**Background**

Owners of middle-sized lawns want the grass kept short without mowing it themselves and without burying a boundary wire. We need a wire-free robotic lawn mower that works inside a stored map and goes back to its dock to charge.

**Goals**

- Keep up to 1,000 m² cut, with a swath of at least 180 mm, on slopes up to 20°.
- Mow for 2 hours on a charge. The machine draws 45 W at 18 V, and its cutter turns at 2,800 rpm.
- Let the owner set the cut from 25 to 50 mm without tools.
- Feel whatever it runs into at any working speed, without harm to either side.
- Make no more than 65 dB(A).

**Constraints**

- Volume: 30,000 a year.
- Size: at most 700 x 500 x 300 mm. Mass: at most 10 kg, since one person carries it.
- Safety to IEC 60335-2-107. A person must be able to stop it from above with a flat hand. The cutter must stand still within 2 s of a stop or a lift.
- Outdoors in wet grass, hosed clean: IP45, from -10 to 50 °C.
- The top must bear 100 N from a leaning hand.
- It must use our present dock: two sprung fingers, 144 mm apart and 80 mm above the ground, which give 21 V and 2.5 A.
- Works cost: €260.
- We mould plastics and assemble in house. Regular suppliers cover castings, sheet metal, forgings, turned parts, extrusions, powder metal, springs, rubber, printed film, electronics and painting.

# The design

**What the lawn asks for**

I start from area. Wheels of 220 mm at 42 rpm would give 0.48 m/s, but that is too fast for the bumper, so the controller holds them to 26 rpm and 0.3 m/s. A 200 mm swath then covers 0.3 x 0.2 x 3,600 = 216 m² an hour. If overlap and turns cost a third, 1,000 m² takes 6.9 hours, or three runs with charging between them. That fits in a day.

At 45 W, two hours need 90 Wh. Five cells in series make 18 V. A single row of 3.5 Ah cells would last only 1.4 hours, so I take two rows: 7 Ah and 126 Wh. Two rows of 2.6 Ah cells would hold 94 Wh, which leaves nothing for age or cold.

I plan on 9 kg, or 88 N. On 20° the slope pulls back with 88 x sin 20° = 30 N, and I allow 9 N for rolling in grass. Each driven wheel needs 39 x 0.11 / 2 = 2.1 N m. A 36 mm brushless gearmotor, 169:1, gives 3.3 N m rated and 7.5 at peak.

**Where the wheels and the cutter go**

Two driven wheels at the rear steer by their difference in speed, and casters carry the nose. The battery lies between the gearmotors, just behind the axle, so its weight gives the wheels grip. The cutter turns 180 mm ahead of the axle.

One caster in the middle would be cheaper. It sweeps a 60 mm radius about its stem, though, and at 338 mm ahead of the axle it would run 10 mm into the cutter's 108 mm guard. Moving it forward lengthens the nose. Two casters 200 mm apart clear the guard by 19 mm and steady the nose.

**Cutting without a heavy blade**

A rigid steel bar of 200 x 40 x 2 mm weighs 126 g and holds about 18 J at 2,800 rpm, all of which can go into a stone or a foot. I use three razor blades of 420 stainless that swing on a disc. Each weighs 2.6 g and carries ½ x 0.0026 x 24.6² = 0.8 J, and it folds back when it hits. Tips at 101 mm radius give a 202 mm swath.

The motor drives the disc directly, because a gear or belt would add noise. Its 0.2 N m at 2,800 rpm is 59 W, above the whole machine's mean draw. The disc is moulded in PA6-GF30, and the blades' shoulder screws sit in brass inserts.

**Raising a running motor through a wet floor**

The cost aim rules out a fourth motor for the height, so the owner turns a dial. The blade motor stands in a cup that slides on three 6 mm rods. Three lugs on the cup ride on three ramps of a turning sleeve. Three ramps share the circle, so the sleeve can turn less than 120°; I use 100° for 40 mm of lift. A 23-tooth pinion on the 69-tooth sleeve spreads this over 300° of dial, with a click every 5 mm.

At the top of the lift, the cutter's weight and its springs press down with about 34 N. That asks 34 x 0.040 / 1.75 = 0.78 N m at the sleeve and 0.26 N m at the dial, before friction. The ramps rise at about 22°, too steep to hold by themselves, so a ball detent holds the setting. At its weakest it resists 14 x 0.69 x 0.0265 = 0.26 N m, just the load, and friction gives the margin.

A lip seal round the cup would have to follow a drafted moulding through grass and grit. An EPDM bellows closes the gap instead.

**Feeling a bump while the controls stay put**

The whole shell could float and sense every blow. But the dial's shaft runs down into the chassis, and a shell that shifts 9 mm would need a coupling there. So the shell is fixed, and a separate bumper covers the nose and the flanks as far as the wheel arches. It slides back 9 mm on four posts. Its rear slots let it swing 1° each way, so a blow on a corner reads differently on the two magnets. Two springs press with 15 N at rest and 27 N at full travel, which takes 21 x 0.009 = 0.19 J. A rubber buffer takes the last 4 mm.

**Stopping**

The stop bar is 82 x 38 mm and moves 6 mm against 8 to 14 N. Its two stems, 52 mm apart, run in guides 27.5 mm long, so a press on one end does not jam it. It holds two magnets up under two Hall switches, one for each stop channel. A press, a lost magnet or a broken wire all read as stop. The channels short the motor windings.

A lifted nose lets the caster stems drop 10 mm, which takes a magnet away from its sensor. Both casters must hang for 0.2 s before the blade is latched off, because one alone may only have found a hollow.

**Passing torque into a plastic wheel**

The wheel's middle stands 39 mm outside its 6000 bearing. If one wheel takes the whole weight, the 10 mm shaft sees 88 x 39 / 98 = 35 MPa. The shaft's flat, pressed straight into polypropylene, would load it with 7,500 / (20 x 3 x 1.5) = 83 MPa at 7.5 N m, more than twice what the plastic bears. A sintered stainless hub with an 18 mm hexagon brings this down to about 5 MPa. Sintering gives hexagon and flatted bore in one pressing, which suits 60,000 a year.

**Keeping water out, at 30,000 a year**

One tub with a lid holds the motors, the main board and the sensor board, so there is one long seal and not a box for each. The lid's screws stand up to 168 mm apart. A solid rubber cord could bow the rim between them, so I use soft silicone foam, 4 mm high and squeezed by 1.3 mm. Satellite receiver and antenna sit in their own sealed pod under the hood, the highest place, with only painted plastic above them.

All housings are injection moulded. Thermoformed sheet needs cheaper tools but cannot form the screw bosses that tub, shell and top panel depend on. Moulding asks for draft and even walls, 3 mm on the large pieces. Tub and lid are PP-GF30 for stiffness; the outer covers are ASA for the sun, coloured through. Only top panel and dial are painted.

The dock's fingers meet two nickel-plated brass strips at the tail, since the nose moves. They stand 144 mm apart and reach from 61 to 99 mm above the ground.

**Cables, assembly and service**

No cable crosses an endless joint. The blade motor's loom has a slack loop for the lift, and the looms of the top cover plug into two M12 sockets in the lid. Sleeve, pinion and cup go into the tub from above, the drives from the sides and the casters from below; boards and lid follow. The top cover is built up from both sides and screwed on from below. Bumper, wheels, bellows, guard, disc and battery follow. The owner changes a blade with one screw; the battery comes out under a hatch with six.

**Check against the brief**

- Size: met, 597 x 424 x 266 mm. Mass: met at the planned 9 kg, to be weighed.
- Swath: met, 202 mm. Cut: range met, 20 to 60 mm. The detent's hold isn't shown, since at its weakest it only equals the load and vibration lowers friction; it needs a stronger plunger or steeper dimples, and then a test under vibration. The grip is alike at both ends, so a notch in the dial's rim marks the end that points to the height.
- Area: met on paper at three runs a day; at 0.3 m/s they take 1,000 / (0.3 x 0.2 x 3,600 x 2/3) = 6.9 h. Charging takes about as long again, since 45 W at 18 V is the dock's 2.5 A.
- Run time: met with a new pack, 7 x 18 / 45 = 2.8 h, to be tested at -10 °C. Cells of 2.6 Ah would give 94 / 45 = 2.1 h, with no reserve for age or cold; those of 3.5 Ah have a higher price. At 7 x 18 = 126 Wh the pack passes 100 Wh, and so ships under the full rules for dangerous goods.
- 18 V and 2,800 rpm: met by pack and motor at 18 V. The pack sinks to 15 V as it empties; the motor's speed there has to be worked out, and its winding changed if it falls short. The 45 W draw is to be tested in thick grass.
- 20° slope: met for torque; grip on wet grass is to be tested.
- Bumps: not shown yet for the bumper, to be tested for shell and tail. At 0.48 m/s the mower would carry ½ x 9 x 0.48² = 1.0 J, and springs and buffer take about 0.6 J, so above some 0.37 m/s the bumper would strike its end. The mower slows near mapped edges, but not for a new obstacle. So the controller holds its top speed to 0.3 m/s everywhere: ½ x 9 x 0.3² = 0.41 J. That leaves 0.19 J for a softer buffer, the gearmotors' spinning rotors and the push of the drives, which at rated torque alone is 2 x 3.3 / 0.11 x 0.009 = 0.54 J. So the controller must cut the drives early in the stroke. How early, and whether the buffer must grow, has to be worked out, then tested against a post. Blows on shell and tail are told only by the tilt sensor's jolt and the wheel currents. Whether these spare both sides must be tested, or shell and tail need rubber edges; a shell on springs would shift against the dial's shaft.
- Cutter stop in 2 s: missed for a lift at the tail or one side, else to be tested. With about 0.0006 kg m², 0.2 N m of braking needs 0.0006 x 293 / 0.2 = 0.9 s, but braking fades with speed. A lift at the tail is seen by the tilt sensor alone, which must let 20° of slope pass, when the tail is already about 0.5 x sin 20° = 0.17 m up; one at the side hangs a single caster, which stops the blades only if that lasts. The drive wheels are held fast in the tub, so their mounts must get sealed travel that lets each wheel drop, with a sensor on it. Any two hanging wheels must then stop the blades. The seal, the springs and the room for gearmotors that drop with their wheels have still to be worked out.
- Flat-hand stop: met, at most 14 N plus the guides' friction on a bar that stands 15 mm above the console. The rest of IEC 60335-2-107: to be tested.
- Noise, IP45 and -10 to 50 °C: to be tested.
- 100 N on top: to be tested. Even on a single shell boss it is only 2 MPa, but the panel's give is unknown.
- Dock: met, with strips 144 mm apart that span 61 to 99 mm for fingers at 80 mm; 21 V is the full charge of five cells, 5 x 4.2.
- Volume: moulded, stamped, headed and sintered pieces suit 30,000 a year; mould cycles and assembly time have still to be reckoned.
- Cost: not costed, so the €260 stays open until all pieces and the assembly are priced, before release. The hand-set height, sensing by touch, the single tub and the little paint serve it.

The model that follows doesn't have the travel of the drive wheels or the stronger detent yet, and I hold its release for both.

design.py (build123d, millimetres) builds the pieces and their assembly, and ends with product, the parts list, where each made piece names the folder of its shop programs. Its other words: bodies: what moves as one, the first standing still; joins: how the copies of a body hold; joints: a tree, each at 0 in the pose drawn; after: joints that move first; holds_by: the pair that keeps a setting, or hand, or load; lifted: off the floor for this move; stops: copies that meet at the end of a range; couples: gears, screws, belts and cables; followers: pushed along until they touch; rolls: how it runs on the floor; springs: their two ends; cables: drawn only; order: each copy with the way it comes from, and how far; show: about six seconds of the product at work; along: threaded on before the wire is fixed; bends: pressed aside as the other moves; in_place: wound, tied or threaded where it sits; carries: the load of its use; yearly: how many are made in a year; spec: the ratings, loads, sizes and flows of such a product; turn: leaves its place by turning; drives: what moves each axis. Part 1 of 4:

FILE: design.py
"""Wire-free robotic lawn mower. Origin on the ground under the drive axle; the nose points to -y, the left wheel is at +x."""

import functools
import math

from build123d import *


# ---------------------------------------------------------------- sizes: outside
WALL = 3  # all large mouldings
AXLE_Z, TYRE_R = 110, 110
ARCH_R, ARCH_LEAN = 123, 3  # wheel opening in bumper and rear skirt; the mould shuts on its edge, which leans

# Character lines of the shell, left half, nose to tail: blend length, rim, lip, foot of the flank, shoulder, ridge.
SHELL_ROWS = [
    (40, (0, -423, 148), (0, -422, 156), (0, -418, 160), (0, -410, 196), (0, -398, 201)),
    (40, (72, -421, 148), (72, -420, 156), (71, -416, 160), (68, -408, 196), (46, -397, 201)),
    (26, (134, -406, 149), (133, -405, 157), (130, -402, 161), (125, -398, 195), (92, -391, 200)),
    (22, (160, -357, 149), (159, -357, 158), (155, -355, 162), (143, -353, 201), (118, -352, 206)),
    (20, (179, -314, 149), (178, -314, 159), (173, -312, 164), (156, -306, 205), (137, -304, 211)),
    (40, (184, -235, 154), (183, -235, 166), (176, -235, 172), (165, -228, 208), (145, -228, 215)),
    (20, (188, -160, 158), (187, -165, 174), (179, -165, 181), (166, -165, 211), (145, -165, 217)),
    (10, (192, -131, 159), (188, -134, 177), (180, -131, 186), (167, -128, 215), (145, -132, 221)),
    (3, (204, -109, 160), (194, -123, 187), (181, -113, 199), (169, -108, 222), (146, -111, 228)),
    (30, (208, -94, 189), (198, -107, 211), (181, -93, 224), (172, -88, 234), (147, -86, 239)),
    (30, (211, -52, 222), (199, -61, 241), (185, -58, 245), (175, -56, 248), (148, -54, 252)),
    (30, (212, 0, 233), (199, 0, 254), (186, 0, 257), (175, 0, 259), (148, 0, 262)),
    (30, (212, 52, 222), (199, 60, 241), (186, 60, 245), (175, 59, 247), (148, 57, 253)),
    (30, (212, 95, 189), (199, 110, 203), (186, 111, 208), (175, 109, 213), (148, 103, 233)),
    (4, (211, 118, 141), (199, 134, 165), (187, 134, 172), (174, 130, 188), (146, 124, 208)),
    (12, (198, 152, 148), (194, 150, 158), (184, 146, 164), (168, 140, 184), (138, 130, 203)),
    (40, (120, 159, 148), (120, 158, 157), (118, 154, 161), (112, 146, 194), (100, 132, 204)),
    (40, (0, 161, 148), (0, 160.9, 157), (0, 156, 161), (0, 148, 196), (0, 134, 205)),
]
# The sunk seat of the panel and the deck round the hood, row for row: outer and inner edge.
SEAT_ROWS = [
    ((0, -397, 189), (0, -374, 190)), ((46, -396, 189), (38, -373, 190)), ((91, -390, 188), (78, -369, 190)),
    ((117, -352, 194), (98, -340, 195)), ((136, -304, 199), (114, -298, 200)), ((144, -228, 203), (122, -228, 204)),
    ((144, -165, 205), (121, -165, 206)), ((143, -132, 206), (118, -132, 207)), ((142, -111, 207), (112, -111, 208)),
    ((138, -86, 209), (100, -88, 210)), ((135, -52, 212), (84, -62, 212)), ((134, 0, 212), (72, -20, 212)),
    ((134, 50, 212), (72, 20, 212)), ((133, 90, 212), (71, 36, 212)), ((130, 110, 209), (67, 43, 212)),
    ((122, 116, 208), (61, 46, 212)), ((90, 118, 209), (45, 47, 212)), ((0, 120, 210), (0, 47, 212)),
]
# Bumper and rear skirt, left half: blend length, plan of the skirt, height of its ledge, foot and top of the band, edge of the flange.
SKIRT_Z, FLANGE_Z, SKIRT_DRAFT = 38, 146, 1.5
SKIRT_ROWS = [
    (35, (0, -429), 114, (0, -418, 123), (0, -417, 146), (0, -404)),
    (35, (74, -426), 114, (72, -416, 123), (72, -415, 146), (68, -402)),
    (17, (143, -411), 113, (130, -399, 123), (128, -397, 146), (120, -387)),
    (8, (175, -362), 111, (155, -351, 123), (153, -351, 146), (142, -345)),
    (14, (207, -313), 92, (186, -299, 99), (174, -308, 146), (163, -304)),
    (30, (207, -232), 94, (187, -228, 100), (179, -232, 152), (167, -232)),
    (6, (207, -152), 96, (188, -150, 102), (184, -150, 156), (170, -150)),
    (6, (207, -134), 104, (189, -134, 110), (186, -132, 157), (171, -134)),
    (6, (209, -108), 104, (202, -108, 110), (200, -108, 157), (176, -108)),
    (20, (210, 60), 118, (192, 60, 126), (189, 60, 146), (176, 60)),
    (16, (210, 152), 118, (190, 145, 126), (188, 143, 146), (176, 134)),
    (40, (120, 163), 114, (120, 153, 123), (120, 152, 146), (118, 142)),
    (40, (0, 165), 114, (0, 155, 123), (0, 154, 146), (0, 144)),
]
NOSE_PAD_W, NOSE_PAD_Z, NOSE_PAD_Y, NOSE_PAD_R, NOSE_GAP_Z = 228, 105, -432, 680, 48  # raised buffer across the nose
TAIL_GAP_Z = 62.3  # lower edge of the rear skirt
LABEL_T = 0.3
WARNING_LABEL, NOISE_LABEL, RATING_LABEL = (152, 38, 78), (52, 46, 68), (58, 44, 65)  # length, height, height of the middle

# Top panel: height of its centre line along y, and of the bulge on the hood.
PANEL_LINE = [(-420, 196), (-398, 202), (-360, 210), (-316, 216), (-260, 221), (-200, 223), (-120, 225), (-72, 226), (-42, 232), (-15, 246), (18, 260), (50, 265), (100, 263), (130, 260)]
BULGE_LINE = [(-110, 234), (-80, 246), (-40, 258), (0, 264), (50, 266), (100, 263), (130, 260)]
PANEL_CROWN, PANEL_HALF = 7, 144  # the panel falls this far to its edge
BULGE_HALF, BULGE_Y, BULGE_R, BULGE_BLEND = 70, -77, 28, 16
PANEL_GAP = 0.8
HOOD_EDGE = [(14, (134, -72)), (18, (104, -40)), (30, (99, 20)), (16, (99, 108)), (40, (0, 113))]  # blend length, corner
CREASE = [(72, -285), (66, -330), (57, -378)]  # the two lines on the nose
BEAD_W, BEAD_H = 2.2, 0.8  # round the dial's ring and the console
DIAL_RING_D, DIAL_D, DIAL_Z, DIAL_FLOOR_Z = 90, 65, 224, 221
GRIP_W, GRIP_L, GRIP_H = 12.4, 58, 14
CONSOLE_AT, CONSOLE_W, CONSOLE_L, CONSOLE_Z = (-57, -191), 98, 158, 226
OVERLAY_AT, OVERLAY_W, OVERLAY_L, OVERLAY_T = (-57, -168), 90, 104, 0.5
DISPLAY_AT, DISPLAY_W, DISPLAY_L = (-57, -141), 40, 32
KEY_Y, KEY_D = -182, 9
KEYS = [(CONSOLE_AT[0] + 20 * (k - 1.5), KEY_Y) for k in range(4)]
STOP_AT, STOP_W, STOP_L, STOP_TOP, STOP_TRAVEL = (-57, -243), 82, 38, 241, 6
RAIN_AT, RAIN_W, RAIN_L, RAIN_Z, RAIN_H = (0, -318), 32, 36, 213, 6.5
RAIN_PINS = [(side * 7, RAIN_AT[1]) for side in (1, -1)]
POD_HALF, POD_Y, POD_Z, POD_LEAN = 91, (-62, 56), 212.4, 44  # lean of the rear wall, degrees
WHEEL_X, WHEEL_W, RIM_R, CENTRE_R, BAND_R = 188, 44, 97, 82.5, 101.5
SPOKES, SPOKE_W, POCKET_R, POCKET_DEPTH, LUGS = 5, 18, (25, 74), 20, 18

# ---------------------------------------------------------------- sizes: inside
PILOT, CLEAR, BOSS = 3.3, 4.6, 9  # for 4.2 mm thread-forming screws
SMALL_PILOT, SMALL_CLEAR, SMALL_BOSS = 2.3, 3.2, 6.5  # for 2.9 mm thread-forming screws
MAGNET_SEAT_D = 5.1  # for 5 x 3 magnets, glued
THIN, LEAST = 2.5, 0.55  # wall of the small mouldings; draft of faces that fit
TUB_AT, TUB_W, TUB_L, TUB_R, TUB_DRAFT = (0, -124), 272, 496, 36, 1.5
RIM_Z, FLOOR_Z, WELL_Z, WELL_Y = 160, 105, 62, -66  # rim; underside over the cutter and under the drives; the step between
GROOVE_W, GROOVE_DEPTH, GASKET_W, GASKET_T, GASKET_SQUEEZE = 5, 5, 4.5, 4, 1.3  # a soft foam cord, so that the rim stays shut between the lid's screws
LID_Z, DOME_AT, DOME_W, DOME_L, DOME_Z = 180, (0, -160), 128, 170, 194
LID_SCREWS = [(84, -383), (147, -315), (147, -215), (147, -75), (147, 70), (35, 135)]
SHELL_SCREWS = [(58, -389, 173), (153, -270, 190), (153, -125, 200), (153, 100, 205)]  # z: top of the lid's tower
PANEL_SCREWS = [(38, -381, 191), (124, -288, 202), (131, -170, 207), (120, -100, 210)]  # z: top of the shell's pad
POD_SCREWS, POD_TOWER_Z, POD_FOOT = [(58, -44), (52, 72)], 238, (79, 0, 213.4)  # the rear screws stand out in the leaning wall, near the gasket; the foot ties the hood down to the shell
BUMPER_POSTS, SKIRT_POSTS, POST_D = [(36, -391), (158, -168)], [(70, 138), (137, 127)], 8
BUMP_TRAVEL, BUMP_SWING = 9, 1  # the bumper slides back, and swings so many degrees each way between its front posts
BUMP_SPRING_X, BUMP_SPRING_Z, BUMP_SPRING_Y, BUMP_MAGNET = 18, 131, (-413, -374), (75, -388)
BUFFER_D, BUFFER_L, BUFFER_STEM_D, BUFFER_SQUEEZE = 14, 14, 6, 4  # rubber takes the end of the stroke
BUFFER_Y = BUMP_SPRING_Y[0] + BUMP_TRAVEL - BUFFER_SQUEEZE + BUFFER_L
BUMP_MAGNET_D, BUMP_MAGNET_L, DRIVER_D = 10, 5, 9
VENT_AT, VENT_HOLE, TUB_GATE = (80, 80), 12, (68, -55)
GROMMET_HOLE, LEAD_D = 16, 5  # the hole passes the plug of the lead that the grommet sits on
LID_SOCKETS, LID_SOCKET_D = {"keypad": (-72, -84), "navigation": (72, -84)}, 16  # M12 A-coded, IEC 61076-2-101, with an M16 x 1.5 panel thread
SWITCH_AT, SWITCH_HOLE, SWITCH_POCKET_D, SWITCH_Z = (-104, 100), 20.2, 26, 69  # the main switch, sunk in the floor at the tail
BAY_AT, BAY_W, BAY_L, BAY_Z, BAY_LEAD = (0, 28), 71, 160, 106, (0, -41)
BAY_DOME_D, BAY_DOME_Z = 21, 118  # the grommet sits in a dome of the bay's roof, where the lead bends clear of the pack's edge
BATTERY_AT, BATTERY, PAD = (0, 33), (67, 148, 40), (30, 120, 3)
HATCH_W, HATCH_L, HATCH_SCREWS = 112, 178, [(49, -48), (49, 28), (49, 104)]
HATCH_GRID, HATCH_CELLS, HATCH_RIB = (86, 168, 8), (2, 4), 2.2  # the ribs under it: width, length and depth
HATCH_GASKET, HATCH_GROOVE_DEPTH = (2.4, 7, 4), 2.7  # inner and outer edge from the bay, thickness; it fills its groove, and so stays in it
CONTACT_AT, CONTACT_W, CONTACT_T, CONTACT_Y, CONTACT_H, CONTACT_PEG = (72, 98), 18, 1, 162, 38, 12
STUD_D, CONTACT_PEG_HOLE = 4, 4.2  # an M4 self-clinching stud takes a hole of 4.00 to 4.08
# Wheel drives, along the axle from the face of the tub's motor pad.
PAD_X, SPIGOT_D, SPIGOT_L, MOUNT_W, MOUNT_PITCH, GEARBOX_PCD = 146, 60, 12, 72, 58, 46
BEARING_AT, SEAL_AT, AXLE_D, AXLE_FLAT, HUB_AF, HUB_L = -1, 9, 10, 4, 18, 20
WEB_L, END_WASHER_D, CAP_PEG_R = 5.5, 15, 16  # the shaft runs through the wheel's web, so that the screw clamps metal
# Casters.
CASTER_AT, CASTER_R, CASTER_W, TRAIL, CASTER_DROP = (100, -338), 38, 28, 22, 10
TOWER_Z, STEM_D, STEM_Z, FORK_GAP, FORK_Z = (101, 131), 7.8, (84, 148), 31, 80
CLIP_Z, BUSH_SEAT_D, BUSH_SEAT_L = TOWER_Z[1] + 1 + CASTER_DROP, 9.9, 9.5
# Cutter, drawn at a cut of 40.
CUTTER_AT, CUT_Z, LIFT = (0, -180), 40, 20
BLADE_R, BLADE_L, BLADE_W, BLADE_T, BLADE_EYE, BLADE_HOLE, BLADE_BEVEL = 74, 35, 18, 0.6, 8, 6, 25
INSERT_HOLE, INSERT_L, INSERT_HEAD = 5.6, 8.2, (7.1, 0.9)  # headed M4 heat-set insert, 6.3 over its knurl
SHOULDER_D, SHOULDER_L, DISC_R, DISC_SEAT_Z, DISC_PCD, GUARD_R = 5.7, 1.2, 90, 49.5, 27, 108
HUB_D, HUB_FLANGE_T, HUB_NECK_D, HUB_NECK_L, HUB_PILOT_D, SPINDLE_D = 34, 6, 18, 7, 14, 8
CUP_R, CUP_Z, MOTOR_PCD, GUARD_SCREW_R, CLAMP_SCREW_R = 35, (62, 150), 38, 30.5, 60
ROD_R, ROD_D, ROD_Z, ROD_ANGLES, LUG_ANGLES, LUG_R, SOCKET_Z = 45, 6, (108, 188), (30, 150, 270), (90, 210, 330), 2.5, 184
ROD_RING_Z = 182  # a push-on ring on each rod keeps its spring
EYE_L, EYE_W, EYE_R = ROD_D + 1.4, ROD_D + 0.5, 2.5  # the cup's eyes are radial slots: they centre it, and let it swell
BELLOWS_LIP_W, BELLOWS_LIP_T = 1.5, 1.2  # the bellows hooks under the cup, where the guard shuts it in
GEAR_MODULE, PINION_TEETH, SLEEVE_TEETH, GEAR_Z, BACKLASH, DIAL_ANGLE = 2, 23, 69, (116, 124), 0.3, -20
JOURNAL_R, DIAL_TURN, DETENTS, DETENT_R = 54, 150, 9, 26.5  # the dial turns this far each way
KEEPER_R, KEEPER_T, KEEPER_GAP = (60.5, 73.5), 3.4, 1.5  # three fins of the lid keep the sleeve on its journal and in mesh while the mower lies on its back
RAMP_TURN = DIAL_TURN * PINION_TEETH / SLEEVE_TEETH
GEAR_CENTRES = GEAR_MODULE * (PINION_TEETH + SLEEVE_TEETH) / 2
DIAL_AT = (CUTTER_AT[0] + GEAR_CENTRES * math.cos(math.radians(DIAL_ANGLE)), CUTTER_AT[1] + GEAR_CENTRES * math.sin(math.radians(DIAL_ANGLE)))
DIAL_SEAL_Z, DIAL_SHAFT_D, DIAL_SPIGOT_Z, DIAL_HUB_D, GRIP_SCREW_R = 172, 17, (209, 220), 32, 12.5
DIAL_SHOULDER_Z, DIAL_STOP_Z, GLAND_D = DIAL_SEAL_Z - 2.7, DIAL_SEAL_Z - 8, DIAL_SHAFT_D + 3.3
DIAL_END_PLAY = 0.8  # the pinion swells in the damp
# Stop bar. Its yoke holds two magnets up under the keypad board, and a press takes them away. The bar lands on the collars, and its rim stays clear of dirt on the floor.
STOP_FLOOR_Z, STOP_RELIEF, STOP_GUIDE_Z, STOP_GUIDE_D, STOP_STEMS, STOP_STEM_D, STOP_WEB_Z = 212, 2, 205, 15.4, 26, 10.6, 229
STOP_COLLAR_Z = STOP_TOP - THIN - STOP_TRAVEL
STOP_MAGNETS, STOP_MAGNET_Z = [(STOP_AT[0] + side * 9, -206) for side in (1, -1)], 208.4
STOP_ROOF_Z = STOP_MAGNET_Z + 0.8  # the magnets go in from below: the yoke pushes them away, and one that falls out reads as stop
STOP_DRAINS, STOP_DRAIN_D = [(STOP_AT[0] + 12 * k, STOP_AT[1] - 13) for k in (-1, 0, 1)], 8
# The keypad's cover, and the foam that seals it and the pod against the panel.
COVER_AT, COVER_W, COVER_L, COVER_R, COVER_RIM, COVER_FLOOR_Z = (-57, -166.5), 95, 104, 10, 3, 208.5
COVER_SCREWS = [(COVER_AT[0] + side * 53, y) for y in (-200, -135) for side in (1, -1)]
COVER_LEADS = {"main": (-89, -130), "rain": (-89, -151)}
FOAM_T, FOAM_GAP = 3, 2.2
# Boards: origin, outline and holes in their own coordinates.
BOARD_T = 1.6
MAIN_AT, MAIN_OUTLINE = (0, 25, 136), [(-100, -65), (100, -65), (100, 65), (-100, 65)]
MAIN_HOLES = [(-92, -57), (92, -57), (-92, 52), (92, 52), (0, -30), (0, 52)]
SENSOR_AT, SENSOR_OUTLINE = (0, -345, 153), [(-110, -8), (-96, -20), (96, -20), (110, -8), (110, 18), (-110, 18)]
SENSOR_HOLES = [(-60, 4), (0, -8), (60, 4)]
KEYPAD_AT, KEYPAD_OUTLINE = (-57, -167, 211.4), [(-42, -45), (42, -45), (42, 45), (-20, 45), (-20, 4), (-42, 4)]
KEYPAD_HOLES = [(-35, -31), (35, -31), (-35, -1), (35, 38)]
NAV_AT, NAV_OUTLINE = (0, -12, 222), [(-48, -25), (48, -25), (48, 25), (-48, 25)]
NAV_HOLES = [(-43, -20), (43, -20), (-43, 20), (43, 20)]
ANTENNA_Z, ANTENNA_SCREWS = 238, [(22, -42), (22, 18)]
POD_LEAD, POD_VENT = (0, 34), (-45, 30)
# Plugs on the boards, in board coordinates.
MAIN_PLUGS = {"battery": (22, -56), "switch": (26, -41), "blade": (-42, -56), "blade hall": (-14, -58), "sensors": (56, -58), "left": (92, 12), "left hall": (93, -38),
              "right": (-92, 14), "right hall": (-93, -38), "charge": (68, 56), "keypad": (-55, 58), "navigation": (20, 58)}
SENSOR_PLUG, KEYPAD_PLUGS = (30, 12), {"main": (-15, 35), "display": (8, 24), "rain": (-15, 16)}
NAV_PLUGS = {"main": (0, 18), "antenna": (-42, 6)}


# ---------------------------------------------------------------- ways to draw
UP = (Align.CENTER, Align.CENTER, Align.MIN)
ADD, CUT = Mode.ADD, Mode.SUBTRACT


def tan(degrees):
    return math.tan(math.radians(degrees))


def polar(r, angle, centre=(0, 0)):
    return centre[0] + r * math.cos(math.radians(angle)), centre[1] + r * math.sin(math.radians(angle))


def both(*points):
    """The points and their mirror images on the other side."""
    return [(side * p[0], *p[1:]) for p in points for side in (1, -1)]


def through(table, x):
    """The value at x of a smooth curve through a table of (x, value)."""
    k = max(0, min(len(table) - 2, sum(row[0] <= x for row in table) - 1))
    (x0, v0), (x1, v1) = table[k:k + 2]
    rate = lambda i: (table[min(i + 1, len(table) - 1)][1] - table[max(i - 1, 0)][1]) / (table[min(i + 1, len(table) - 1)][0] - table[max(i - 1, 0)][0])
    t, h = (x - x0) / (x1 - x0), x1 - x0
    return (1 + 2 * t) * (1 - t) ** 2 * v0 + t * (1 - t) ** 2 * h * rate(k) + t * t * (3 - 2 * t) * v1 + t * t * (t - 1) * h * rate(k + 1)


def flow(corners, blends, lead=None):
    """Points on a half outline from nose to tail, its corners blended. Lines with the same lead match point for point."""
    whole = lambda pts: [Vector(-pts[1][0], *pts[1][1:]), *map(Vector, pts), Vector(-pts[-2][0], *pts[-2][1:])]
    p, q, out = whole(corners), whole(lead or corners), []
    share = lambda k, j: min(blends[k - 1] / (q[j] - q[k]).length, 0.5)
    for k in range(1, len(p) - 1):
        a, b = (p[k] + (p[j] - p[k]) * share(k, j) for j in (k - 1, k + 1))
        bend = [a * (1 - t) ** 2 + p[k] * (2 * t * (1 - t)) + b * t * t for t in (0, 0.25, 0.5, 0.75, 1)]
        if k == len(p) - 2:
            return out + bend[:3]
        out += bend[2 * (k == 1):4]
        rest = (1 - share(k, k + 1) - share(k + 1, k)) * (q[k + 1] - q[k]).length
        steps = math.ceil(rest / 14) if rest > 2 else 0
        end = p[k + 1] + (p[k] - p[k + 1]) * share(k + 1, k)
        out += [b + (end - b) * (i / steps) for i in range(steps)]


def heading(line, i):
    if i in (0, len(line) - 1):
        return Vector(1 if i == 0 else -1, 0, 0)
    return ((line[i + 1] - line[i]).normalized() + (line[i] - line[i - 1]).normalized()).normalized()


def moved(line, out=0.0, up=0.0):
    """The line set outward in plan, and raised."""
    return [p + heading(line, i).cross(Vector(0, 0, 1)).normalized() * out + Vector(0, 0, up) for i, p in enumerate(line)]


def level(line, z, size=1.0, about=(0, -140)):
    """The line laid flat at z, and scaled in plan."""
    return [Vector(p.X * size, about[1] + (p.Y - about[1]) * size, z) for p in line]


def inside(lines, wall):
    """The same lines on the inner face of a wall."""
    out = [[] for _ in lines]
    for i in range(len(lines[0])):
        normals = [(heading(a, i) + heading(b, i)).cross(b[i] - a[i]).normalized() for a, b in zip(lines, lines[1:])]
        for k, line in enumerate(lines):
            m, n = normals[max(k - 1, 0)], normals[min(k, len(normals) - 1)]
            out[k].append(line[i] - (m + n) * (wall / (1 + m.dot(n))))
    return out


def softened(lines, radii):
    """The lines with each crease between the first and the last rounded off."""
    out = [lines[0]]
    for before, line, after, r in zip(lines, lines[1:], lines[2:], radii):
        a, b = ([p + (q - p) * (0.45 * math.tanh(r / 0.45 / (q - p).length)) for p, q in zip(line, other)] for other in (before, after))
        out += [a, [(u + p * 2 + v) / 4 for u, p, v in zip(a, line, b)], b]
    return out + [lines[-1]]


def skin(lines, lead, closed=False):
    """A solid lofted through half outlines and their mirror images; the first and last lie flat, unless it closes on itself."""
    steps = [0.0]
    for a, b in zip(lead, lead[1:]):
        steps.append(steps[-1] + (b - a).length)
    cuts = [*range(0, len(lead) - 6, 12), len(lead) - 1]
    rings = []
    for line in lines:
        line = [Vector(0, line[0].Y, line[0].Z), *line[1:-1], Vector(0, line[-1].Y, line[-1].Z)]
        ends = [Vector((line[1] - line[0]).length / steps[1], 0, 0), Vector(-(line[-1] - line[-2]).length / (steps[-1] - steps[-2]), 0, 0)]
        curve = Edge.make_spline(line, ends, parameters=steps, scale=False).geom_adaptor()
        ways = [Vector(curve.DN(steps[k], 1)) for k in cuts]
        left, right = [], []
        for a, b, u, v in zip(cuts, cuts[1:], ways, ways[1:]):
            left.append(Edge.make_spline(line[a:b + 1], [u, v], parameters=steps[a:b + 1], scale=False))
            right.insert(0, Edge.make_spline([Vector(-p.X, p.Y, p.Z) for p in line[a:b + 1][::-1]], [Vector(w.X, -w.Y, -w.Z) for w in (v, u)], parameters=[steps[b] - s for s in steps[a:b + 1][::-1]], scale=False))
        rings.append(left + right)
    faces = [Face.make_surface_from_curves(a, b) for one, other in zip(rings, rings[1:] + rings[:closed]) for a, b in zip(one, other)]
    return Solid(Shell(faces if closed else faces + [Face(Wire(rings[0])), Face(Wire(rings[-1]))]))


def rounded(w, l, r, at=(0, 0)):
    """A rounded rectangle."""
    face = Face.make_rect(w, l)
    return Pos(*at) * (face.fillet_2d(r, face.vertices()) if r else face)


def prism(face, z0, z1, draft=1.0):
    """A face laid at z0 and drawn out to z1, narrowing by its draft."""
    face = Pos(0, 0, z0) * (face if face.normal_at().Z * (z1 - z0) > 0 else -face)
    return Solid.extrude_taper(face, (0, 0, z1 - z0), draft) if draft else Solid.extrude(face, (0, 0, z1 - z0))


def block(w, l, r, z0, z1, at=(0, 0), draft=1.0):
    """A block of w x l with corners r at z0, which narrows by its draft toward z1."""
    face = rounded(w, l, r, at)
    if z1 > z0 or not draft:
        return prism(face, z0, z1, draft)
    return prism(face, -z0, -z1, draft).mirror(Plane.XY)


def rib(a, b, t, z0, z1, draft=0.6):
    """A rib of thickness t at z0, from a to b."""
    return Pos((a[0] + b[0]) / 2, (a[1] + b[1]) / 2) * Rot(0, 0, math.degrees(math.atan2(b[1] - a[1], b[0] - a[0]))) * block(math.dist(a, b), t, 0, z0, z1, draft=draft)


def peg(d, z0, z1, at=(0, 0), draft=1.0):
    """A round boss or core pin of diameter d at z0, which narrows by its draft toward z1."""
    plane = Plane((*at, z0), z_dir=(0, 0, z1 - z0))
    high = abs(z1 - z0)
    return Solid.make_cone(d / 2, d / 2 - high * tan(draft), high, plane) if draft else Solid.make_cylinder(d / 2, high, plane)


def pegs(d, z0, z1, places, draft=1.0):
    return [peg(d, z0, z1, at, draft) for at in places]


def turned(profile, at=(0, 0)):
    """A profile of (radius, z) revolved about an upright axis."""
    return Pos(*at) * Solid.revolve(Face(Wire.make_polygon([(r, 0, z) for r, z in profile])), 360, Axis.Z)


def circle_of(r, angles, centre=(0, 0)):
    return [polar(r, a, centre) for a in angles]


def on_board(origin, points):
    return [(origin[0] + x, origin[1] + y) for x, y in points]


def spur_gear(teeth, phase):
    """The outline of an involute gear with a tooth at phase degrees."""
    pitch = GEAR_MODULE * teeth / 2
    base, root, tip = pitch * math.cos(math.radians(20)), pitch - 1.25 * GEAR_MODULE, pitch + GEAR_MODULE
    involute = lambda r: math.tan(math.acos(min(base / r, 1))) - math.acos(min(base / r, 1))
    half = lambda r: math.degrees((math.pi * GEAR_MODULE - BACKLASH) / 4 / pitch + involute(pitch) - involute(r))
    radii = [root + (tip - root) * k / 4 for k in range(5)]
    edges = []
    for a in (phase + 360 * k / teeth for k in range(teeth)):
        rise, fall = [polar(r, a - half(r)) for r in radii], [polar(r, a + half(r)) for r in radii[::-1]]
        edges += [Edge.make_spline(rise), Edge.make_line(rise[-1], fall[0]), Edge.make_spline(fall), Edge.make_line(fall[-1], polar(root, a + 360 / teeth - half(root)))]
    return Face(Wire(edges))


def d_section(d, flat):
    """A circle with one flat, that far from its centre on +x."""
    y = math.sqrt(d * d / 4 - flat * flat)
    return Face(Wire([Edge.make_three_point_arc((flat, y), (-d / 2, 0), (flat, -y)), Edge.make_line((flat, -y), (flat, y))]))


def hexagon(af):
    return Face(Wire.make_polygon(circle_of(af / math.sqrt(3), range(0, 360, 60))))


# ---------------------------------------------------------------- shell
@functools.cache
def shell_lines():
    """The character lines, and the outer, middle and inner face of the wall from the rim to the edge of the opening."""
    blends, *lines = zip(*SHELL_ROWS)
    lines = [flow(line, blends, lines[0]) for line in (*lines, *zip(*SEAT_ROWS))]
    inner = inside(lines, WALL)
    inner[-1] = moved(lines[-1], -0.3, -WALL)
    return lines, softened(lines, (2.5, 2.5, 3, 1.2, 2)), inside(lines, WALL / 2), softened(inner, (1.5, 3, 2, 2, 3))


@functools.cache
def shell_fixings():
    """Bosses for the lid's towers, with their pilots; pads for the screws of panel and pod, their spot faces and holes."""
    lines, _, middle, _ = shell_lines()
    under = skin([level(middle[0], 120), *middle, level(middle[-1], 185, 0.8)], lines[0])
    bosses = [(peg(BOSS + 0.6, z + 45, z, (x, y), 0.6) - peg(PILOT + 0.1, z, z + 45, (x, y), LEAST)) & under for x, y, z in both(*SHELL_SCREWS)]
    places = [((x, y), z) for x, y, z in both(*PANEL_SCREWS, POD_FOOT)]
    return bosses, [peg(10, z - 2.6, z, at, 5) for at, z in places], [peg(8, z - 6, z - 3.4, at, 5) for at, z in places], [peg(SMALL_CLEAR, z - 3.4, z + 1, at, 0) for at, z in places]


def make_shell():
    lines, outer, _, inner = shell_lines()
    bosses, pads, spot_faces, holes = shell_fixings()
    with BuildPart() as shell:
        add(skin(outer + inner[::-1], lines[0], closed=True))
        add(bosses + pads)
        add(spot_faces + holes, mode=CUT)
    return shell.part


# ---------------------------------------------------------------- top panel and hood
def panel_z(x, y, depth=0.0):
    """Height of the panel's face, or of the face that lies depth under it."""
    base = through(PANEL_LINE, y) - PANEL_CROWN * (x / PANEL_HALF) ** 2
    rise = max(through(BULGE_LINE, y) - through(PANEL_LINE, y), 0) if y > BULGE_LINE[0][0] else 0
    u, v = abs(x) - BULGE_HALF + BULGE_R, BULGE_Y + BULGE_R - y
    t = min(max((math.hypot(max(u, 0), max(v, 0)) - BULGE_R + 0.7 * depth) / BULGE_BLEND, 0), 1)
    return base + rise * (1 - t) ** 3 * (1 + 3 * t) - depth


@functools.cache
def panel_body(depth=0.0):
    """All that lies under the panel's face: a loft through sections across it, closest round the bulge."""
    half = [0, 15, 29, 39, *range(46, 90, 3), 93, 101, 116, 140, 175 + depth]
    across = [-x for x in half[:0:-1]] + half
    along = [-440 - depth, *range(-415, -130, 22), -119, -109, -102, *range(-97, -48, 3), -44, -38, *range(-30, 51, 10), *range(62, 150, 14)]
    sections = []
    for y in along:
        top = [Vector(x, y, panel_z(x, y, depth)) for x in across]
        foot = [top[-1], Vector(across[-1], y, 150 - depth), Vector(across[0], y, 150 - depth), top[0]]
        sections.append(Wire([Edge.make_spline(top, parameters=across), *(Edge.make_line(a, b) for a, b in zip(foot, foot[1:]))]))
    return Solid.make_loft(sections)


def panel_outline():
    """The panel's edge, with its bevel, as a prism."""
    seam = [p for p in moved(shell_lines()[0][5], -PANEL_GAP) if p.Y < HOOD_EDGE[0][1][1] - 60]
    corners = [(0, 0), (seam[-1].X, seam[-1].Y), (seam[-1].X - 1, HOOD_EDGE[0][1][1] - 40), *(c for _, c in HOOD_EDGE)]
    tail = flow([(*c, 0) for c in corners], [1, 1, 18, *(b for b, _ in HOOD_EDGE)])
    start = min(range(len(tail)), key=lambda i: tail[i].Y)
    edge = [Vector(p.X, p.Y, panel_z(p.X, p.Y)) for p in seam + [p for p in tail[start:] if p.Y > seam[-1].Y + 8]]
    low, high = moved(edge, 0.1, -8), moved(edge, -3, 2.5)
    return skin([level(low, 170), low, moved(edge, 0, -1), high, level(high, 290)], edge)


STOP_GUIDES = [(STOP_AT[0] + side * STOP_STEMS, STOP_AT[1]) for side in (1, -1)]
DETENT_AT = polar(DETENT_R, 270, DIAL_AT)


@functools.cache
def panel_face():
    """The panel as a solid seen from above, with its pads, recesses and holes."""
    with BuildPart() as face:
        add(panel_body())
        add(panel_outline(), mode=Mode.INTERSECT)
        r = DIAL_RING_D / 2
        ring = turned([(0, 210), (r + 3, 210), (r + 0.4, DIAL_Z + BEAD_H), (0, DIAL_Z + BEAD_H)], DIAL_AT)
        console = block(CONSOLE_W + 16, CONSOLE_L + 16, 18, CONSOLE_Z - 14, CONSOLE_Z + BEAD_H, CONSOLE_AT, 29)
        add([pad.fillet(0.9, pad.edges().group_by(Axis.Z)[-1]) for pad in (ring, console)])
        add([peg(DIAL_RING_D - 2 * BEAD_W + 2, DIAL_Z + 1, DIAL_Z, DIAL_AT, 30),
             block(CONSOLE_W - 2 * BEAD_W + 1, CONSOLE_L - 2 * BEAD_W + 1, 8.3, CONSOLE_Z + 1, CONSOLE_Z, CONSOLE_AT, 30)], mode=CUT)
        grooves = []
        for side in (1, -1):
            line = [(side * x, y, panel_z(x, y) + 0.6) for x, y in ((through([p[::-1] for p in CREASE[::-1]], y), y) for y in range(CREASE[-1][1], CREASE[0][1] + 1, 13))]
            grooves.append(Solid.make_loft([Wire.make_polygon([(x - 1.2, y, z + 0.6), (x, y, z - 1.3), (x + 1.2, y, z + 0.6)]) for x, y, z in line]))
        add(grooves, mode=CUT)
        ticks = [Pos(*DIAL_AT) * Rot(0, 0, 270 + DIAL_TURN * (2 * k / (DETENTS - 1) - 1)) * block(7, 1.2, 0, DIAL_Z + 1, DIAL_Z - 0.4, (r - 6.5, 0), 3) for k in range(DETENTS)]
        add([peg(DIAL_D + 1.2, DIAL_Z + 1, DIAL_FLOOR_Z, DIAL_AT, 2), block(OVERLAY_W + 0.8, OVERLAY_L + 0.8, 6.4, CONSOLE_Z + 1, CONSOLE_Z - OVERLAY_T, OVERLAY_AT, 3),
             block(STOP_W + 1.6, STOP_L + 1.6, 8.8, CONSOLE_Z + 1, STOP_FLOOR_Z, STOP_AT),
             block(RAIN_W + 1, RAIN_L + 1, 5.5, RAIN_Z + 8, RAIN_Z, RAIN_AT), *ticks], mode=CUT)
        add([block(DISPLAY_W + 7, DISPLAY_L + 7, 2.3, CONSOLE_Z + 1, CONSOLE_Z - OVERLAY_T - 1, DISPLAY_AT, 3), peg(DIAL_HUB_D + 0.55, DIAL_FLOOR_Z + 1, 205, DIAL_AT), peg(8, 230, 205, DETENT_AT, 0),
             *pegs(KEY_D + 0.6, 230, 218, KEYS), *pegs(3.3, 220, 205, RAIN_PINS, 0), *pegs(STOP_DRAIN_D, 220, 205, STOP_DRAINS)], mode=CUT)  # the last drain the stop bar's pocket
        add(pegs(STOP_GUIDE_D, STOP_FLOOR_Z - 1, STOP_COLLAR_Z, STOP_GUIDES))
        add(block(DISPLAY_W + 1, DISPLAY_L + 1, 2, CONSOLE_Z + 1, 218, DISPLAY_AT, 2), mode=CUT)
    return face.part


@functools.cache
def panel_room():
    """The room under the panel, less the floors, guides and bosses that hang in it."""
    with BuildPart() as room:
        add(panel_body(WALL))
        add([peg(DIAL_RING_D - 2, 208, DIAL_Z - WALL, DIAL_AT, 8), block(CONSOLE_W + 14, CONSOLE_L + 14, 17, CONSOLE_Z - 16, CONSOLE_Z - WALL, CONSOLE_AT, 30)])
        add([peg(DIAL_D + 6.5, 228, DIAL_FLOOR_Z - THIN, DIAL_AT, 2), block(STOP_W + 6.2, STOP_L + 6.2, 11, 228, STOP_FLOOR_Z - THIN, STOP_AT),
             block(RAIN_W + 6, RAIN_L + 6, 8, 222, RAIN_Z - THIN, RAIN_AT)], mode=CUT)
        bosses = [peg(SMALL_BOSS + 0.5, z + 14, z, (x, y)) - peg(SMALL_PILOT, z, z + 7, (x, y), 0) for x, y, z in both(*PANEL_SCREWS)]
        bosses += [peg(BOSS + 1, 268, POD_TOWER_Z, at) - peg(PILOT, POD_TOWER_Z, panel_z(*at, WALL + 1), at, 0) for at in both(*POD_SCREWS)]
        top = KEYPAD_AT[2] + BOARD_T
        bosses += [peg(SMALL_BOSS + 0.6, 226, z, at) - peg(SMALL_PILOT, z, z + deep, at, 0) for places, z, deep in ((on_board(KEYPAD_AT, KEYPAD_HOLES), top, 9), (COVER_SCREWS, COVER_FLOOR_Z, 7.8)) for at in places]
        add(bosses + pegs(STOP_GUIDE_D, STOP_FLOOR_Z, STOP_GUIDE_Z, STOP_GUIDES) + [peg(13, DIAL_FLOOR_Z, DIAL_FLOOR_Z - 8, DETENT_AT)], mode=CUT)
        add(pegs(STOP_STEM_D + 0.4, STOP_GUIDE_Z - 1, STOP_COLLAR_Z + 1, STOP_GUIDES, LEAST))
    return room.part


def make_top_panel():
    with BuildPart() as panel:
        add(panel_face())
        add(panel_room(), mode=CUT)
    return panel.part


def pod_body(inset, top):
    """The pod's outside, or its room: upright sides, and a rear wall that leans out under the hood."""
    wires = []
    for z in (POD_Z + inset, top):
        out = (z - POD_Z) * tan(1.5) - inset
        front, rear = POD_Y[0] - out, POD_Y[1] + (z - POD_Z) * tan(POD_LEAN) - inset / math.cos(math.radians(POD_LEAN))
        wires.append(Pos(0, 0, z) * rounded(2 * (POD_HALF + out), rear - front, 9 - inset, (0, (front + rear) / 2)).outer_wire())
    return Solid.make_loft(wires, ruled=True)


@functools.cache
def pod_outside():
    with BuildPart() as outside:
        add(pod_body(0, 280))
        add(pegs(10.5, POD_Z - 1, POD_TOWER_Z - WALL, both(*POD_SCREWS)) + pegs(CLEAR, POD_Z, 245, both(*POD_SCREWS), 0), mode=CUT)
        add([s for x, y, z in both(POD_FOOT) for s in (peg(11, POD_Z - 1, z, (x, y)), peg(SMALL_PILOT, z, z + 7, (x, y), 0))], mode=CUT)
        add([peg(GROMMET_HOLE, POD_Z - 1, POD_Z + 5, POD_LEAD, 0), peg(VENT_HOLE, POD_Z - 1, POD_Z + 5, POD_VENT, 0)], mode=CUT)
    return outside.part


@functools.cache
def pod_room():
    with BuildPart() as room:
        add(pod_body(THIN, 285))
        bosses = [(at, NAV_AT[2]) for at in on_board(NAV_AT, NAV_HOLES)] + [(at, ANTENNA_Z) for at in both(*ANTENNA_SCREWS)]
        add(pegs(15.5, POD_Z, POD_TOWER_Z, both(*POD_SCREWS)) + [peg(SMALL_BOSS + 0.6, POD_Z, z, at, 0.7) - peg(SMALL_PILOT + 0.1, z, POD_Z + 1.4, at, LEAST) for at, z in bosses], mode=CUT)
        add([peg(SMALL_BOSS + 0.6, POD_Z, z + 9, (x, y)) for x, y, z in both(POD_FOOT)] + pegs(24, POD_Z, POD_Z + WALL, (POD_LEAD, POD_VENT), 10), mode=CUT)
    return room.part


def make_hood_pod():
    """The sealed housing of the satellite antenna and its receiver."""
    with BuildPart() as pod:
        add(pod_outside())
        add(pod_room(), mode=CUT)
        add(panel_body(WALL + FOAM_GAP), mode=Mode.INTERSECT)
    return pod.part


def make_pod_gasket():
    """A foam strip stuck on the pod's rim, which the hood squeezes by a good quarter"""
    with BuildPart() as gasket:
        add(pod_body((THIN - FOAM_T) / 2, 280) - pod_body((THIN + FOAM_T) / 2, 285))
        add(panel_body(WALL + FOAM_GAP - FOAM_T), mode=Mode.INTERSECT)
        add(panel_body(WALL + FOAM_GAP), mode=CUT)
    return gasket.part


# ---------------------------------------------------------------- bumper and rear skirt
@functools.cache
def skirt_lines():
    """The plan of the skirt, and the lines of its outer and inner face from the lower edge to the flange."""
    blends, plan, ledge, foot, top, flange = zip(*SKIRT_ROWS)
    lead = [(*p, SKIRT_Z) for p in plan]
    low = flow(lead, blends)
    heights = flow([(*p, z) for p, z in zip(plan, ledge)], blends, lead)
    high = [Vector(p.X, p.Y, h.Z) - (q - p) * ((h.Z - SKIRT_Z) * tan(SKIRT_DRAFT)) for p, q, h in zip(low, moved(low, 1), heights)]
    lines = [low, high, flow(foot, blends, lead), flow(top, blends, lead), flow([(*p, FLANGE_Z) for p in flange], blends, lead)]
    inner = inside(lines, WALL)
    inner[0], inner[-1] = level(moved(low, -WALL), SKIRT_Z - 1), level(lines[-1], FLANGE_Z - WALL)
    return low, softened(lines[:4], (2, 2)) + lines[4:], softened(inner[:4], (1.5, 3)) + inner[4:]


def wheel_arch():
    with BuildPart() as arch:
        with BuildSketch(Plane.YZ):
            with BuildLine():
                y, z = polar(ARCH_R, ARCH_LEAN, (0, AXLE_Z))
                foot = y + z * tan(ARCH_LEAN)
                ThreePointArc((y, z), (0, AXLE_Z + ARCH_R), (-y, z))
                Polyline((-y, z), (-foot, 0), (foot, 0), (y, z))
            make_face()
        extrude(amount=300, both=True)
    return arch.part


def skirt_openings():
    """The wheel arch, and the flange's opening round the tub."""
    return [wheel_arch(), block(TUB_W + 20, TUB_L + 14, 44, FLANGE_Z - 10, FLANGE_Z + 5, (0, TUB_AT[1] - 3), 0.6)]


NOSE_PLANE = Location((0, NOSE_PAD_Y, SKIRT_Z), (-SKIRT_DRAFT, 0, 0))


def nose_pad(inset):
    """The buffer across the nose: part of a leaning cylinder, with drafted sides and a bevelled top."""
    barrel = NOSE_PLANE * peg(2 * (NOSE_PAD_R - inset), -20, 100, (0, NOSE_PAD_R), 0).rotate(Axis((0, NOSE_PAD_R, 0), (0, 0, 1)), 90)
    outline = Pos(0, NOSE_PAD_Y, 0) * Rot(90, 0, 0) * block(NOSE_PAD_W + 20 - 2 * inset, 2 * (NOSE_PAD_Z + 10 - inset), 26 - inset, -24, 4, draft=20)
    return barrel & outline & block(400, 900, 0, SKIRT_Z - inset / 2, 130, draft=0)


@functools.cache
def bumper_face():
    low, outer, _ = skirt_lines()
    with BuildPart() as face:
        add(skin(outer, low))
        add(nose_pad(0))
        add([block(BUMP_MAGNET_D + 0.35, BUMP_MAGNET_L + 0.3, 0, FLANGE_Z + 1, FLANGE_Z - BUMP_MAGNET_D, at, LEAST) for at in both(BUMP_MAGNET)], mode=CUT)
    return face.part


@functools.cache
def bumper_room():
    low, _, inner = skirt_lines()
    with BuildPart() as room:
        add(skin(inner, low))
        add(nose_pad(WALL))
        seats = [block(2 * BUMP_SPRING_X + 14, 6, 0, FLANGE_Z, BUMP_SPRING_Z - 6, (0, BUMP_SPRING_Y[0] - 2.85), 0.6)]
        add(seats + [block(BUMP_MAGNET_D + 4.8, BUMP_MAGNET_L + 4.8, 2, FLANGE_Z, FLANGE_Z - BUMP_MAGNET_D - 2, at) for at in both(BUMP_MAGNET)], mode=CUT)
        sway = lambda y: (y - BUMPER_POSTS[0][1]) * tan(BUMP_SWING)
        slots = [block(POST_D + 0.4 + 2 * sway(y), POST_D + BUMP_TRAVEL + 0.02, POST_D / 2, FLANGE_Z - 6, FLANGE_Z + 2, (x, y - BUMP_TRAVEL / 2), 0) for x, y in both(*BUMPER_POSTS)]
        slots += pegs(DRIVER_D, FLANGE_Z - WALL - 1, FLANGE_Z + 2, [(x, y) for x, y, _ in both(*SHELL_SCREWS) if y < 0])  # the shell's screws come out through these
        add([*skirt_openings(), block(600, 300, 0, 20, 200, (0, 90), 0.6), block(2 * 131, 120, 0, SKIRT_Z - 8, NOSE_GAP_Z, (0, -440), 35), *slots])
    return room.part


def make_bumper():
    with BuildPart() as bumper:
        add(bumper_face())
        add(bumper_room(), mode=CUT)
    return bumper.part


@functools.cache
def rear_skirt_room():
    low, _, inner = skirt_lines()
    with BuildPart() as room:
        add(skin(inner, low))
        add([*skirt_openings(), block(600, 560, 0, 20, 200, (0, -200), 0.6), block(600, 400, 0, 25, TAIL_GAP_Z, draft=0), *pegs(CLEAR, FLANGE_Z - 6, FLANGE_Z + 2, both(*SKIRT_POSTS), 0)])
        add([block(CONTACT_W + 6, 5, 0, 130, TAIL_GAP_Z, (x, CONTACT_Y - 1.8), 0.6) for x, _ in both(CONTACT_AT)], mode=CUT)  # behind the contacts
    return room.part


@functools.cache
def rear_skirt_face():
    """Its channels sink the charge contacts and back them"""
    low, outer, _ = skirt_lines()
    with BuildPart() as face:
        add(skin(outer, low))
        add([block(CONTACT_W + 1, 10, 0, TAIL_GAP_Z - 1, 130, (x, CONTACT_Y + 4.6), -0.6) for x, _ in both(CONTACT_AT)], mode=CUT)
    return face.part


def make_rear_skirt():
    with BuildPart() as skirt:
        add(rear_skirt_face())
        add(rear_skirt_room(), mode=CUT)
    return skirt.part


def film(w, l, r, t):
    with BuildPart() as sheet:
        with BuildSketch():
            RectangleRounded(w, l, r)
        extrude(amount=t)
    return sheet.part


def make_warning_label():
    """Laid round the nose's buffer: it lies along x, and bends away from its face at +z."""
    length, high, _ = WARNING_LABEL
    with BuildPart() as label:
        with BuildSketch(Plane.XZ):
            with Locations((0, -NOSE_PAD_R)):
                Circle(NOSE_PAD_R + LABEL_T)
                Circle(NOSE_PAD_R, mode=CUT)
        extrude(amount=high, both=True)
        with BuildSketch(Plane.XY.offset(-10)):
            RectangleRounded(2 * NOSE_PAD_R * math.sin(length / 2 / NOSE_PAD_R), high, 3)
        extrude(amount=20, mode=Mode.INTERSECT)
    return label.part


def make_noise_label():
    return film(*NOISE_LABEL[:2], 3, LABEL_T)


def make_rating_label():
    return film(*RATING_LABEL[:2], 3, LABEL_T)


def on_skirt(a, b, share, z):
    """A place on the flat of the skirt between two rows."""
    a, b = (Vector(*SKIRT_ROWS[k][1], SKIRT_Z) for k in (a, b))
    along = (b - a).normalized()
    return Plane(a + (b - a) * share, x_dir=along, z_dir=along.cross(Vector(0, 0, 1))).location * Rot(-SKIRT_DRAFT, 0, 0) * Pos(0, z - SKIRT_Z, 0.02)


# ---------------------------------------------------------------- chassis: all of it
SIDES = [Plane((side * PAD_X, 0, AXLE_Z), x_dir=(0, side, 0), z_dir=(side, 0, 0)).location for side in (1, -1)]
MOUNT_SCREWS = [(x * MOUNT_PITCH / 2, y * MOUNT_PITCH / 2) for x in (1, -1) for y in (1, -1)]
CLAMP_SCREWS = circle_of(CLAMP_SCREW_R, (60, 120, 180, 240, 300, 10), CUTTER_AT)
RODS = circle_of(ROD_R, ROD_ANGLES, CUTTER_AT)
BUFFER_PLACE = Pos(0, BUFFER_Y, BUMP_SPRING_Z) * Rot(90, 0, 0)


def tub_ring(out, z0, z1, draft=TUB_DRAFT):
    """The tub's outline, set out by so much at z0."""
    return block(TUB_W + 2 * out, TUB_L + 2 * out, TUB_R + out, z0, z1, TUB_AT, draft)


def bay_ring(out, z0, z1, draft=0.0):
    return block(BAY_W + 2 * out, BAY_L + 2 * out, 3 + out, z0, z1, BAY_AT, draft)


def to_rim(at, out):
    """The point nearest to at on the tub's outline, set out by so much."""
    core = Vector(*(max(c - size / 2 + TUB_R, min(c + size / 2 - TUB_R, v)) for v, c, size in zip(at, TUB_AT, (TUB_W, TUB_L))))
    point = core + (Vector(*at) - core).normalized() * (TUB_R + out)
    return point.X, point.Y


def tub_body(inset):
    with BuildPart() as body:
        add(tub_ring(-inset, RIM_Z + inset / 100, WELL_Z + inset))
        add(block(400, 400, 0, WELL_Z - 1, FLOOR_Z + inset, (0, WELL_Y + inset - 200), TUB_DRAFT), mode=CUT)
        fillet(body.faces().sort_by(Axis.Z)[0].edges(), 4.5 - inset)
    return body.part


def board_tower(at, floor, top):
    """A hollow tower with a boss on it, and what is cored out of it from below and above."""
    base = 12 + 2 * (top - 10 - floor) * tan(1.5)
    return [peg(base, floor + 1, top - 10, at, 1.5), peg(SMALL_BOSS + 0.4, top - 11, top, at)], [peg(base - 5, floor, top - 12.5, at, 1.5), peg(SMALL_PILOT, top, top - 9.5, at, 0)]

def make_tub():
    floor, well = FLOOR_Z + WALL, WELL_Z + WALL
    with BuildPart() as tub:
        add([tub_body(0), tub_ring(GROOVE_W + THIN, RIM_Z, RIM_Z - GROOVE_DEPTH - WALL)])
        # motor pads, spigots for the bumper's springs, and the boss for its buffer
        for side in SIDES:
            add([side * s for s in (peg(SPIGOT_D + 9, -13, 0), *pegs(BOSS + 0.4, -13, 0, MOUNT_SCREWS), *(rib(polar(33, a), polar(38, a), 2.4, -13, -0.5) for a in (45, 135, 225, 315)))])
        for x, y in both((BUMP_SPRING_X, BUMP_SPRING_Y[1])):
            add([Pos(x, y, BUMP_SPRING_Z) * Rot(90, 0, 0) * s for s in (peg(12, -4, 0), peg(7.4, -1, 28))])
        reach = TUB_AT[1] - TUB_L / 2 - BUFFER_Y
        add(BUFFER_PLACE * (peg(12.4, -reach - 2, 0) - peg(BUFFER_STEM_D - 0.1, 0, -reach + 1, draft=LEAST)))
        add([tub_body(WALL), *(Pos(x, y, BUMP_SPRING_Z) * Rot(90, 0, 0) * peg(3.8, 28, -2.8) for x, y in both((BUMP_SPRING_X, BUMP_SPRING_Y[1])))], mode=CUT)
        add([side * s for side in SIDES for s in (peg(SPIGOT_D + 0.55, 0, -18, draft=0.6), *pegs(PILOT, 0, -11, MOUNT_SCREWS, 0))], mode=CUT)
        # round the rim: bosses for the lid, posts for bumper and rear skirt, groove for the gasket
        posts, front, rear = both(*BUMPER_POSTS, *SKIRT_POSTS), both(BUMPER_POSTS[0]), both(BUMPER_POSTS[1])
        bears, clear = FLANGE_Z + 0.2, FLANGE_Z + 1  # the front posts' shoulders hold the bumper down; its rear slots are wider than a shoulder, so there the ribs do
        add(pegs(BOSS + 0.4, RIM_Z, RIM_Z - 13, both(*LID_SCREWS)) + [rib(to_rim(at, 6), at, 11, RIM_Z, RIM_Z - WALL) for at in posts] + [rib(to_rim(at, -1), at, 2.6, RIM_Z, bears if at in rear else clear) for at in posts])
        add(pegs(11.6, RIM_Z, bears, front) + pegs(11.6, RIM_Z, clear, rear) + pegs(POST_D, clear + 1, FLANGE_Z - WALL - 0.2, front + rear, 0) + pegs(11.6, RIM_Z, FLANGE_Z, both(*SKIRT_POSTS)))
        add(pegs(PILOT, RIM_Z, RIM_Z - 11, both(*LID_SCREWS), 0) + pegs(PILOT, FLANGE_Z - 4, RIM_Z - THIN, posts, 0), mode=CUT)
        add(tub_ring(GROOVE_W, RIM_Z, RIM_Z - GROOVE_DEPTH) - tub_ring(0.1, RIM_Z - GROOVE_DEPTH, RIM_Z), mode=CUT)
        # battery bay, open below, with the hatch's gasket groove and bosses
        add([bay_ring(WALL + 0.8, WELL_Z + 1, BAY_Z + WALL, 1), bay_ring(9.5, WELL_Z + 1, WELL_Z + 5, 1), *pegs(BOSS + 0.4, WELL_Z + 1, WELL_Z + 13.5, both(*HATCH_SCREWS))])
        add(peg(BAY_DOME_D + 2 * WALL, BAY_Z, BAY_DOME_Z + WALL, BAY_LEAD))
        inner, outer = (bay_ring(out, WELL_Z, WELL_Z + HATCH_GROOVE_DEPTH) for out in HATCH_GASKET[:2])
        add([bay_ring(0.8, WELL_Z, BAY_Z, 1), outer - inner, peg(BAY_DOME_D, BAY_Z - 1, BAY_DOME_Z, BAY_LEAD), peg(GROMMET_HOLE, BAY_DOME_Z - 1, BAY_DOME_Z + 4, BAY_LEAD, 0),
             *pegs(PILOT, WELL_Z, WELL_Z + 11, both(*HATCH_SCREWS), 0)], mode=CUT)
        w, l = BATTERY[0] / 2 + 0.1, BATTERY[1] / 2 + 0.1
        guides = [((x, way * l), (x, way * l + reach)) for x in (24, -24) for way, reach in ((-1, -13), (1, 3))] + [((way * w, y), (way * (w + 4), y)) for y in (-50, 50) for way in (1, -1)]
        add([Pos(*BATTERY_AT) * rib(a, b, 2.4, BAY_Z + 1, WELL_Z + 14, LEAST) for a, b in guides])
        # pocket for the main switch
        add(peg(SWITCH_POCKET_D + 2 * THIN, well - 1, SWITCH_Z + THIN, SWITCH_AT))
        add([peg(SWITCH_POCKET_D, WELL_Z, SWITCH_Z, SWITCH_AT), peg(SWITCH_HOLE, SWITCH_Z, SWITCH_Z + THIN, SWITCH_AT, 0)], mode=CUT)
        # cutter: journal and rests for the sleeve, sockets for the rods and the pinion, bosses for the clamp ring
        add([peg(2 * JOURNAL_R, floor - 1, GEAR_Z[1], CUTTER_AT, 0.6) - peg(2 * JOURNAL_R - 5.4, GEAR_Z[1], floor - 1, CUTTER_AT, 0.6), peg(25.5, floor - 1, GEAR_Z[0], DIAL_AT) - peg(22.3, GEAR_Z[0], floor - 1, DIAL_AT, 0.6)])
        add([rib(polar(JOURNAL_R - 1, a, CUTTER_AT), polar(JOURNAL_R + 5, a, CUTTER_AT), 2.6, floor - 1, GEAR_Z[0]) for a in range(30, 360, 60)] + pegs(12, floor - 1, ROD_Z[0] + 9, RODS) + pegs(SMALL_BOSS, floor - 1, GEAR_Z[0] - 0.6, CLAMP_SCREWS))
        add([peg(2 * CUP_R + 2.6, FLOOR_Z, floor, CUTTER_AT), *pegs(ROD_D - 0.06, ROD_Z[0], ROD_Z[0] + 10, RODS, 0), *pegs(SMALL_PILOT, FLOOR_Z, FLOOR_Z + 8, CLAMP_SCREWS, 0)], mode=CUT)
        # caster towers
        for at in both(CASTER_AT):
            add([peg(16.6, floor - 1, TOWER_Z[1], at), peg(16.4, floor - 1, TOWER_Z[0], at), *(rib(polar(7, a, at), polar(22, a, at), 2.4, floor - 1, TOWER_Z[1] - 6) for a in range(45, 360, 90))])
            add([peg(9, *TOWER_Z, at, 0), *(peg(BUSH_SEAT_D, z, z + way * BUSH_SEAT_L, at, 0) for z, way in zip(TOWER_Z, (1, -1)))], mode=CUT)
        # floor ribs, and forks that hold the looms
        add([rib((-133, y), (133, y), 2.2, floor - 1, floor + 7) for y in (-295, -265, -95)] + [rib((x, -369), (x, -265), 2.2, floor - 1, floor + 6) for x in (30, -30)]
            + [rib((side * 38, y), (side * 132, y), 2.2, well - 1, well + 12) for side in (1, -1) for y in (-12, 50)])
        add([rib((x, y - 4), (x, y + 4), 2.4, floor - 1, floor + 22) for x in (116, 124.5) for y in (-280, -150, -85)])
        towers = [board_tower(at, WELL_Z if abs(at[0]) > BAY_W else BAY_Z, MAIN_AT[2]) for at in on_board(MAIN_AT, MAIN_HOLES)] + [board_tower(at, FLOOR_Z, SENSOR_AT[2]) for at in on_board(SENSOR_AT, SENSOR_HOLES)]
        add([s for tower, _ in towers for s in tower] + pegs(4, WELL_Z + 1, WELL_Z - 2, both((CONTACT_AT[0], CONTACT_AT[1] + CONTACT_PEG)), 0) + [peg(4.6, WELL_Z + 1, WELL_Z - 2, TUB_GATE)])
        add([s for _, cored in towers for s in cored] + pegs(4.2, WELL_Z, well, both(CONTACT_AT), 0) + pegs(7.8, WELL_Z, WELL_Z + 1.2, both(CONTACT_AT), 0), mode=CUT)  # the last, glands for 4 x 1.5 O-rings
    return tub.part


def make_rim_gasket():
    with BuildPart() as gasket:
        with BuildSketch():
            for out, mode in (((GROOVE_W + GASKET_W) / 2, ADD), ((GROOVE_W - GASKET_W) / 2, CUT)):
                RectangleRounded(TUB_W + 2 * out, TUB_L + 2 * out, TUB_R + out, mode=mode)
        extrude(amount=GASKET_T)
    return gasket.part


STOP_RIB_T, STOP_PEG_D, STOP_PEG_R = 4, 5, 16
STOP_PEGS = [polar(STOP_PEG_R, 270 + way * (180 - DIAL_TURN - math.degrees(math.asin((STOP_RIB_T + STOP_PEG_D) / 2 / STOP_PEG_R))), DIAL_AT) for way in (1, -1)]
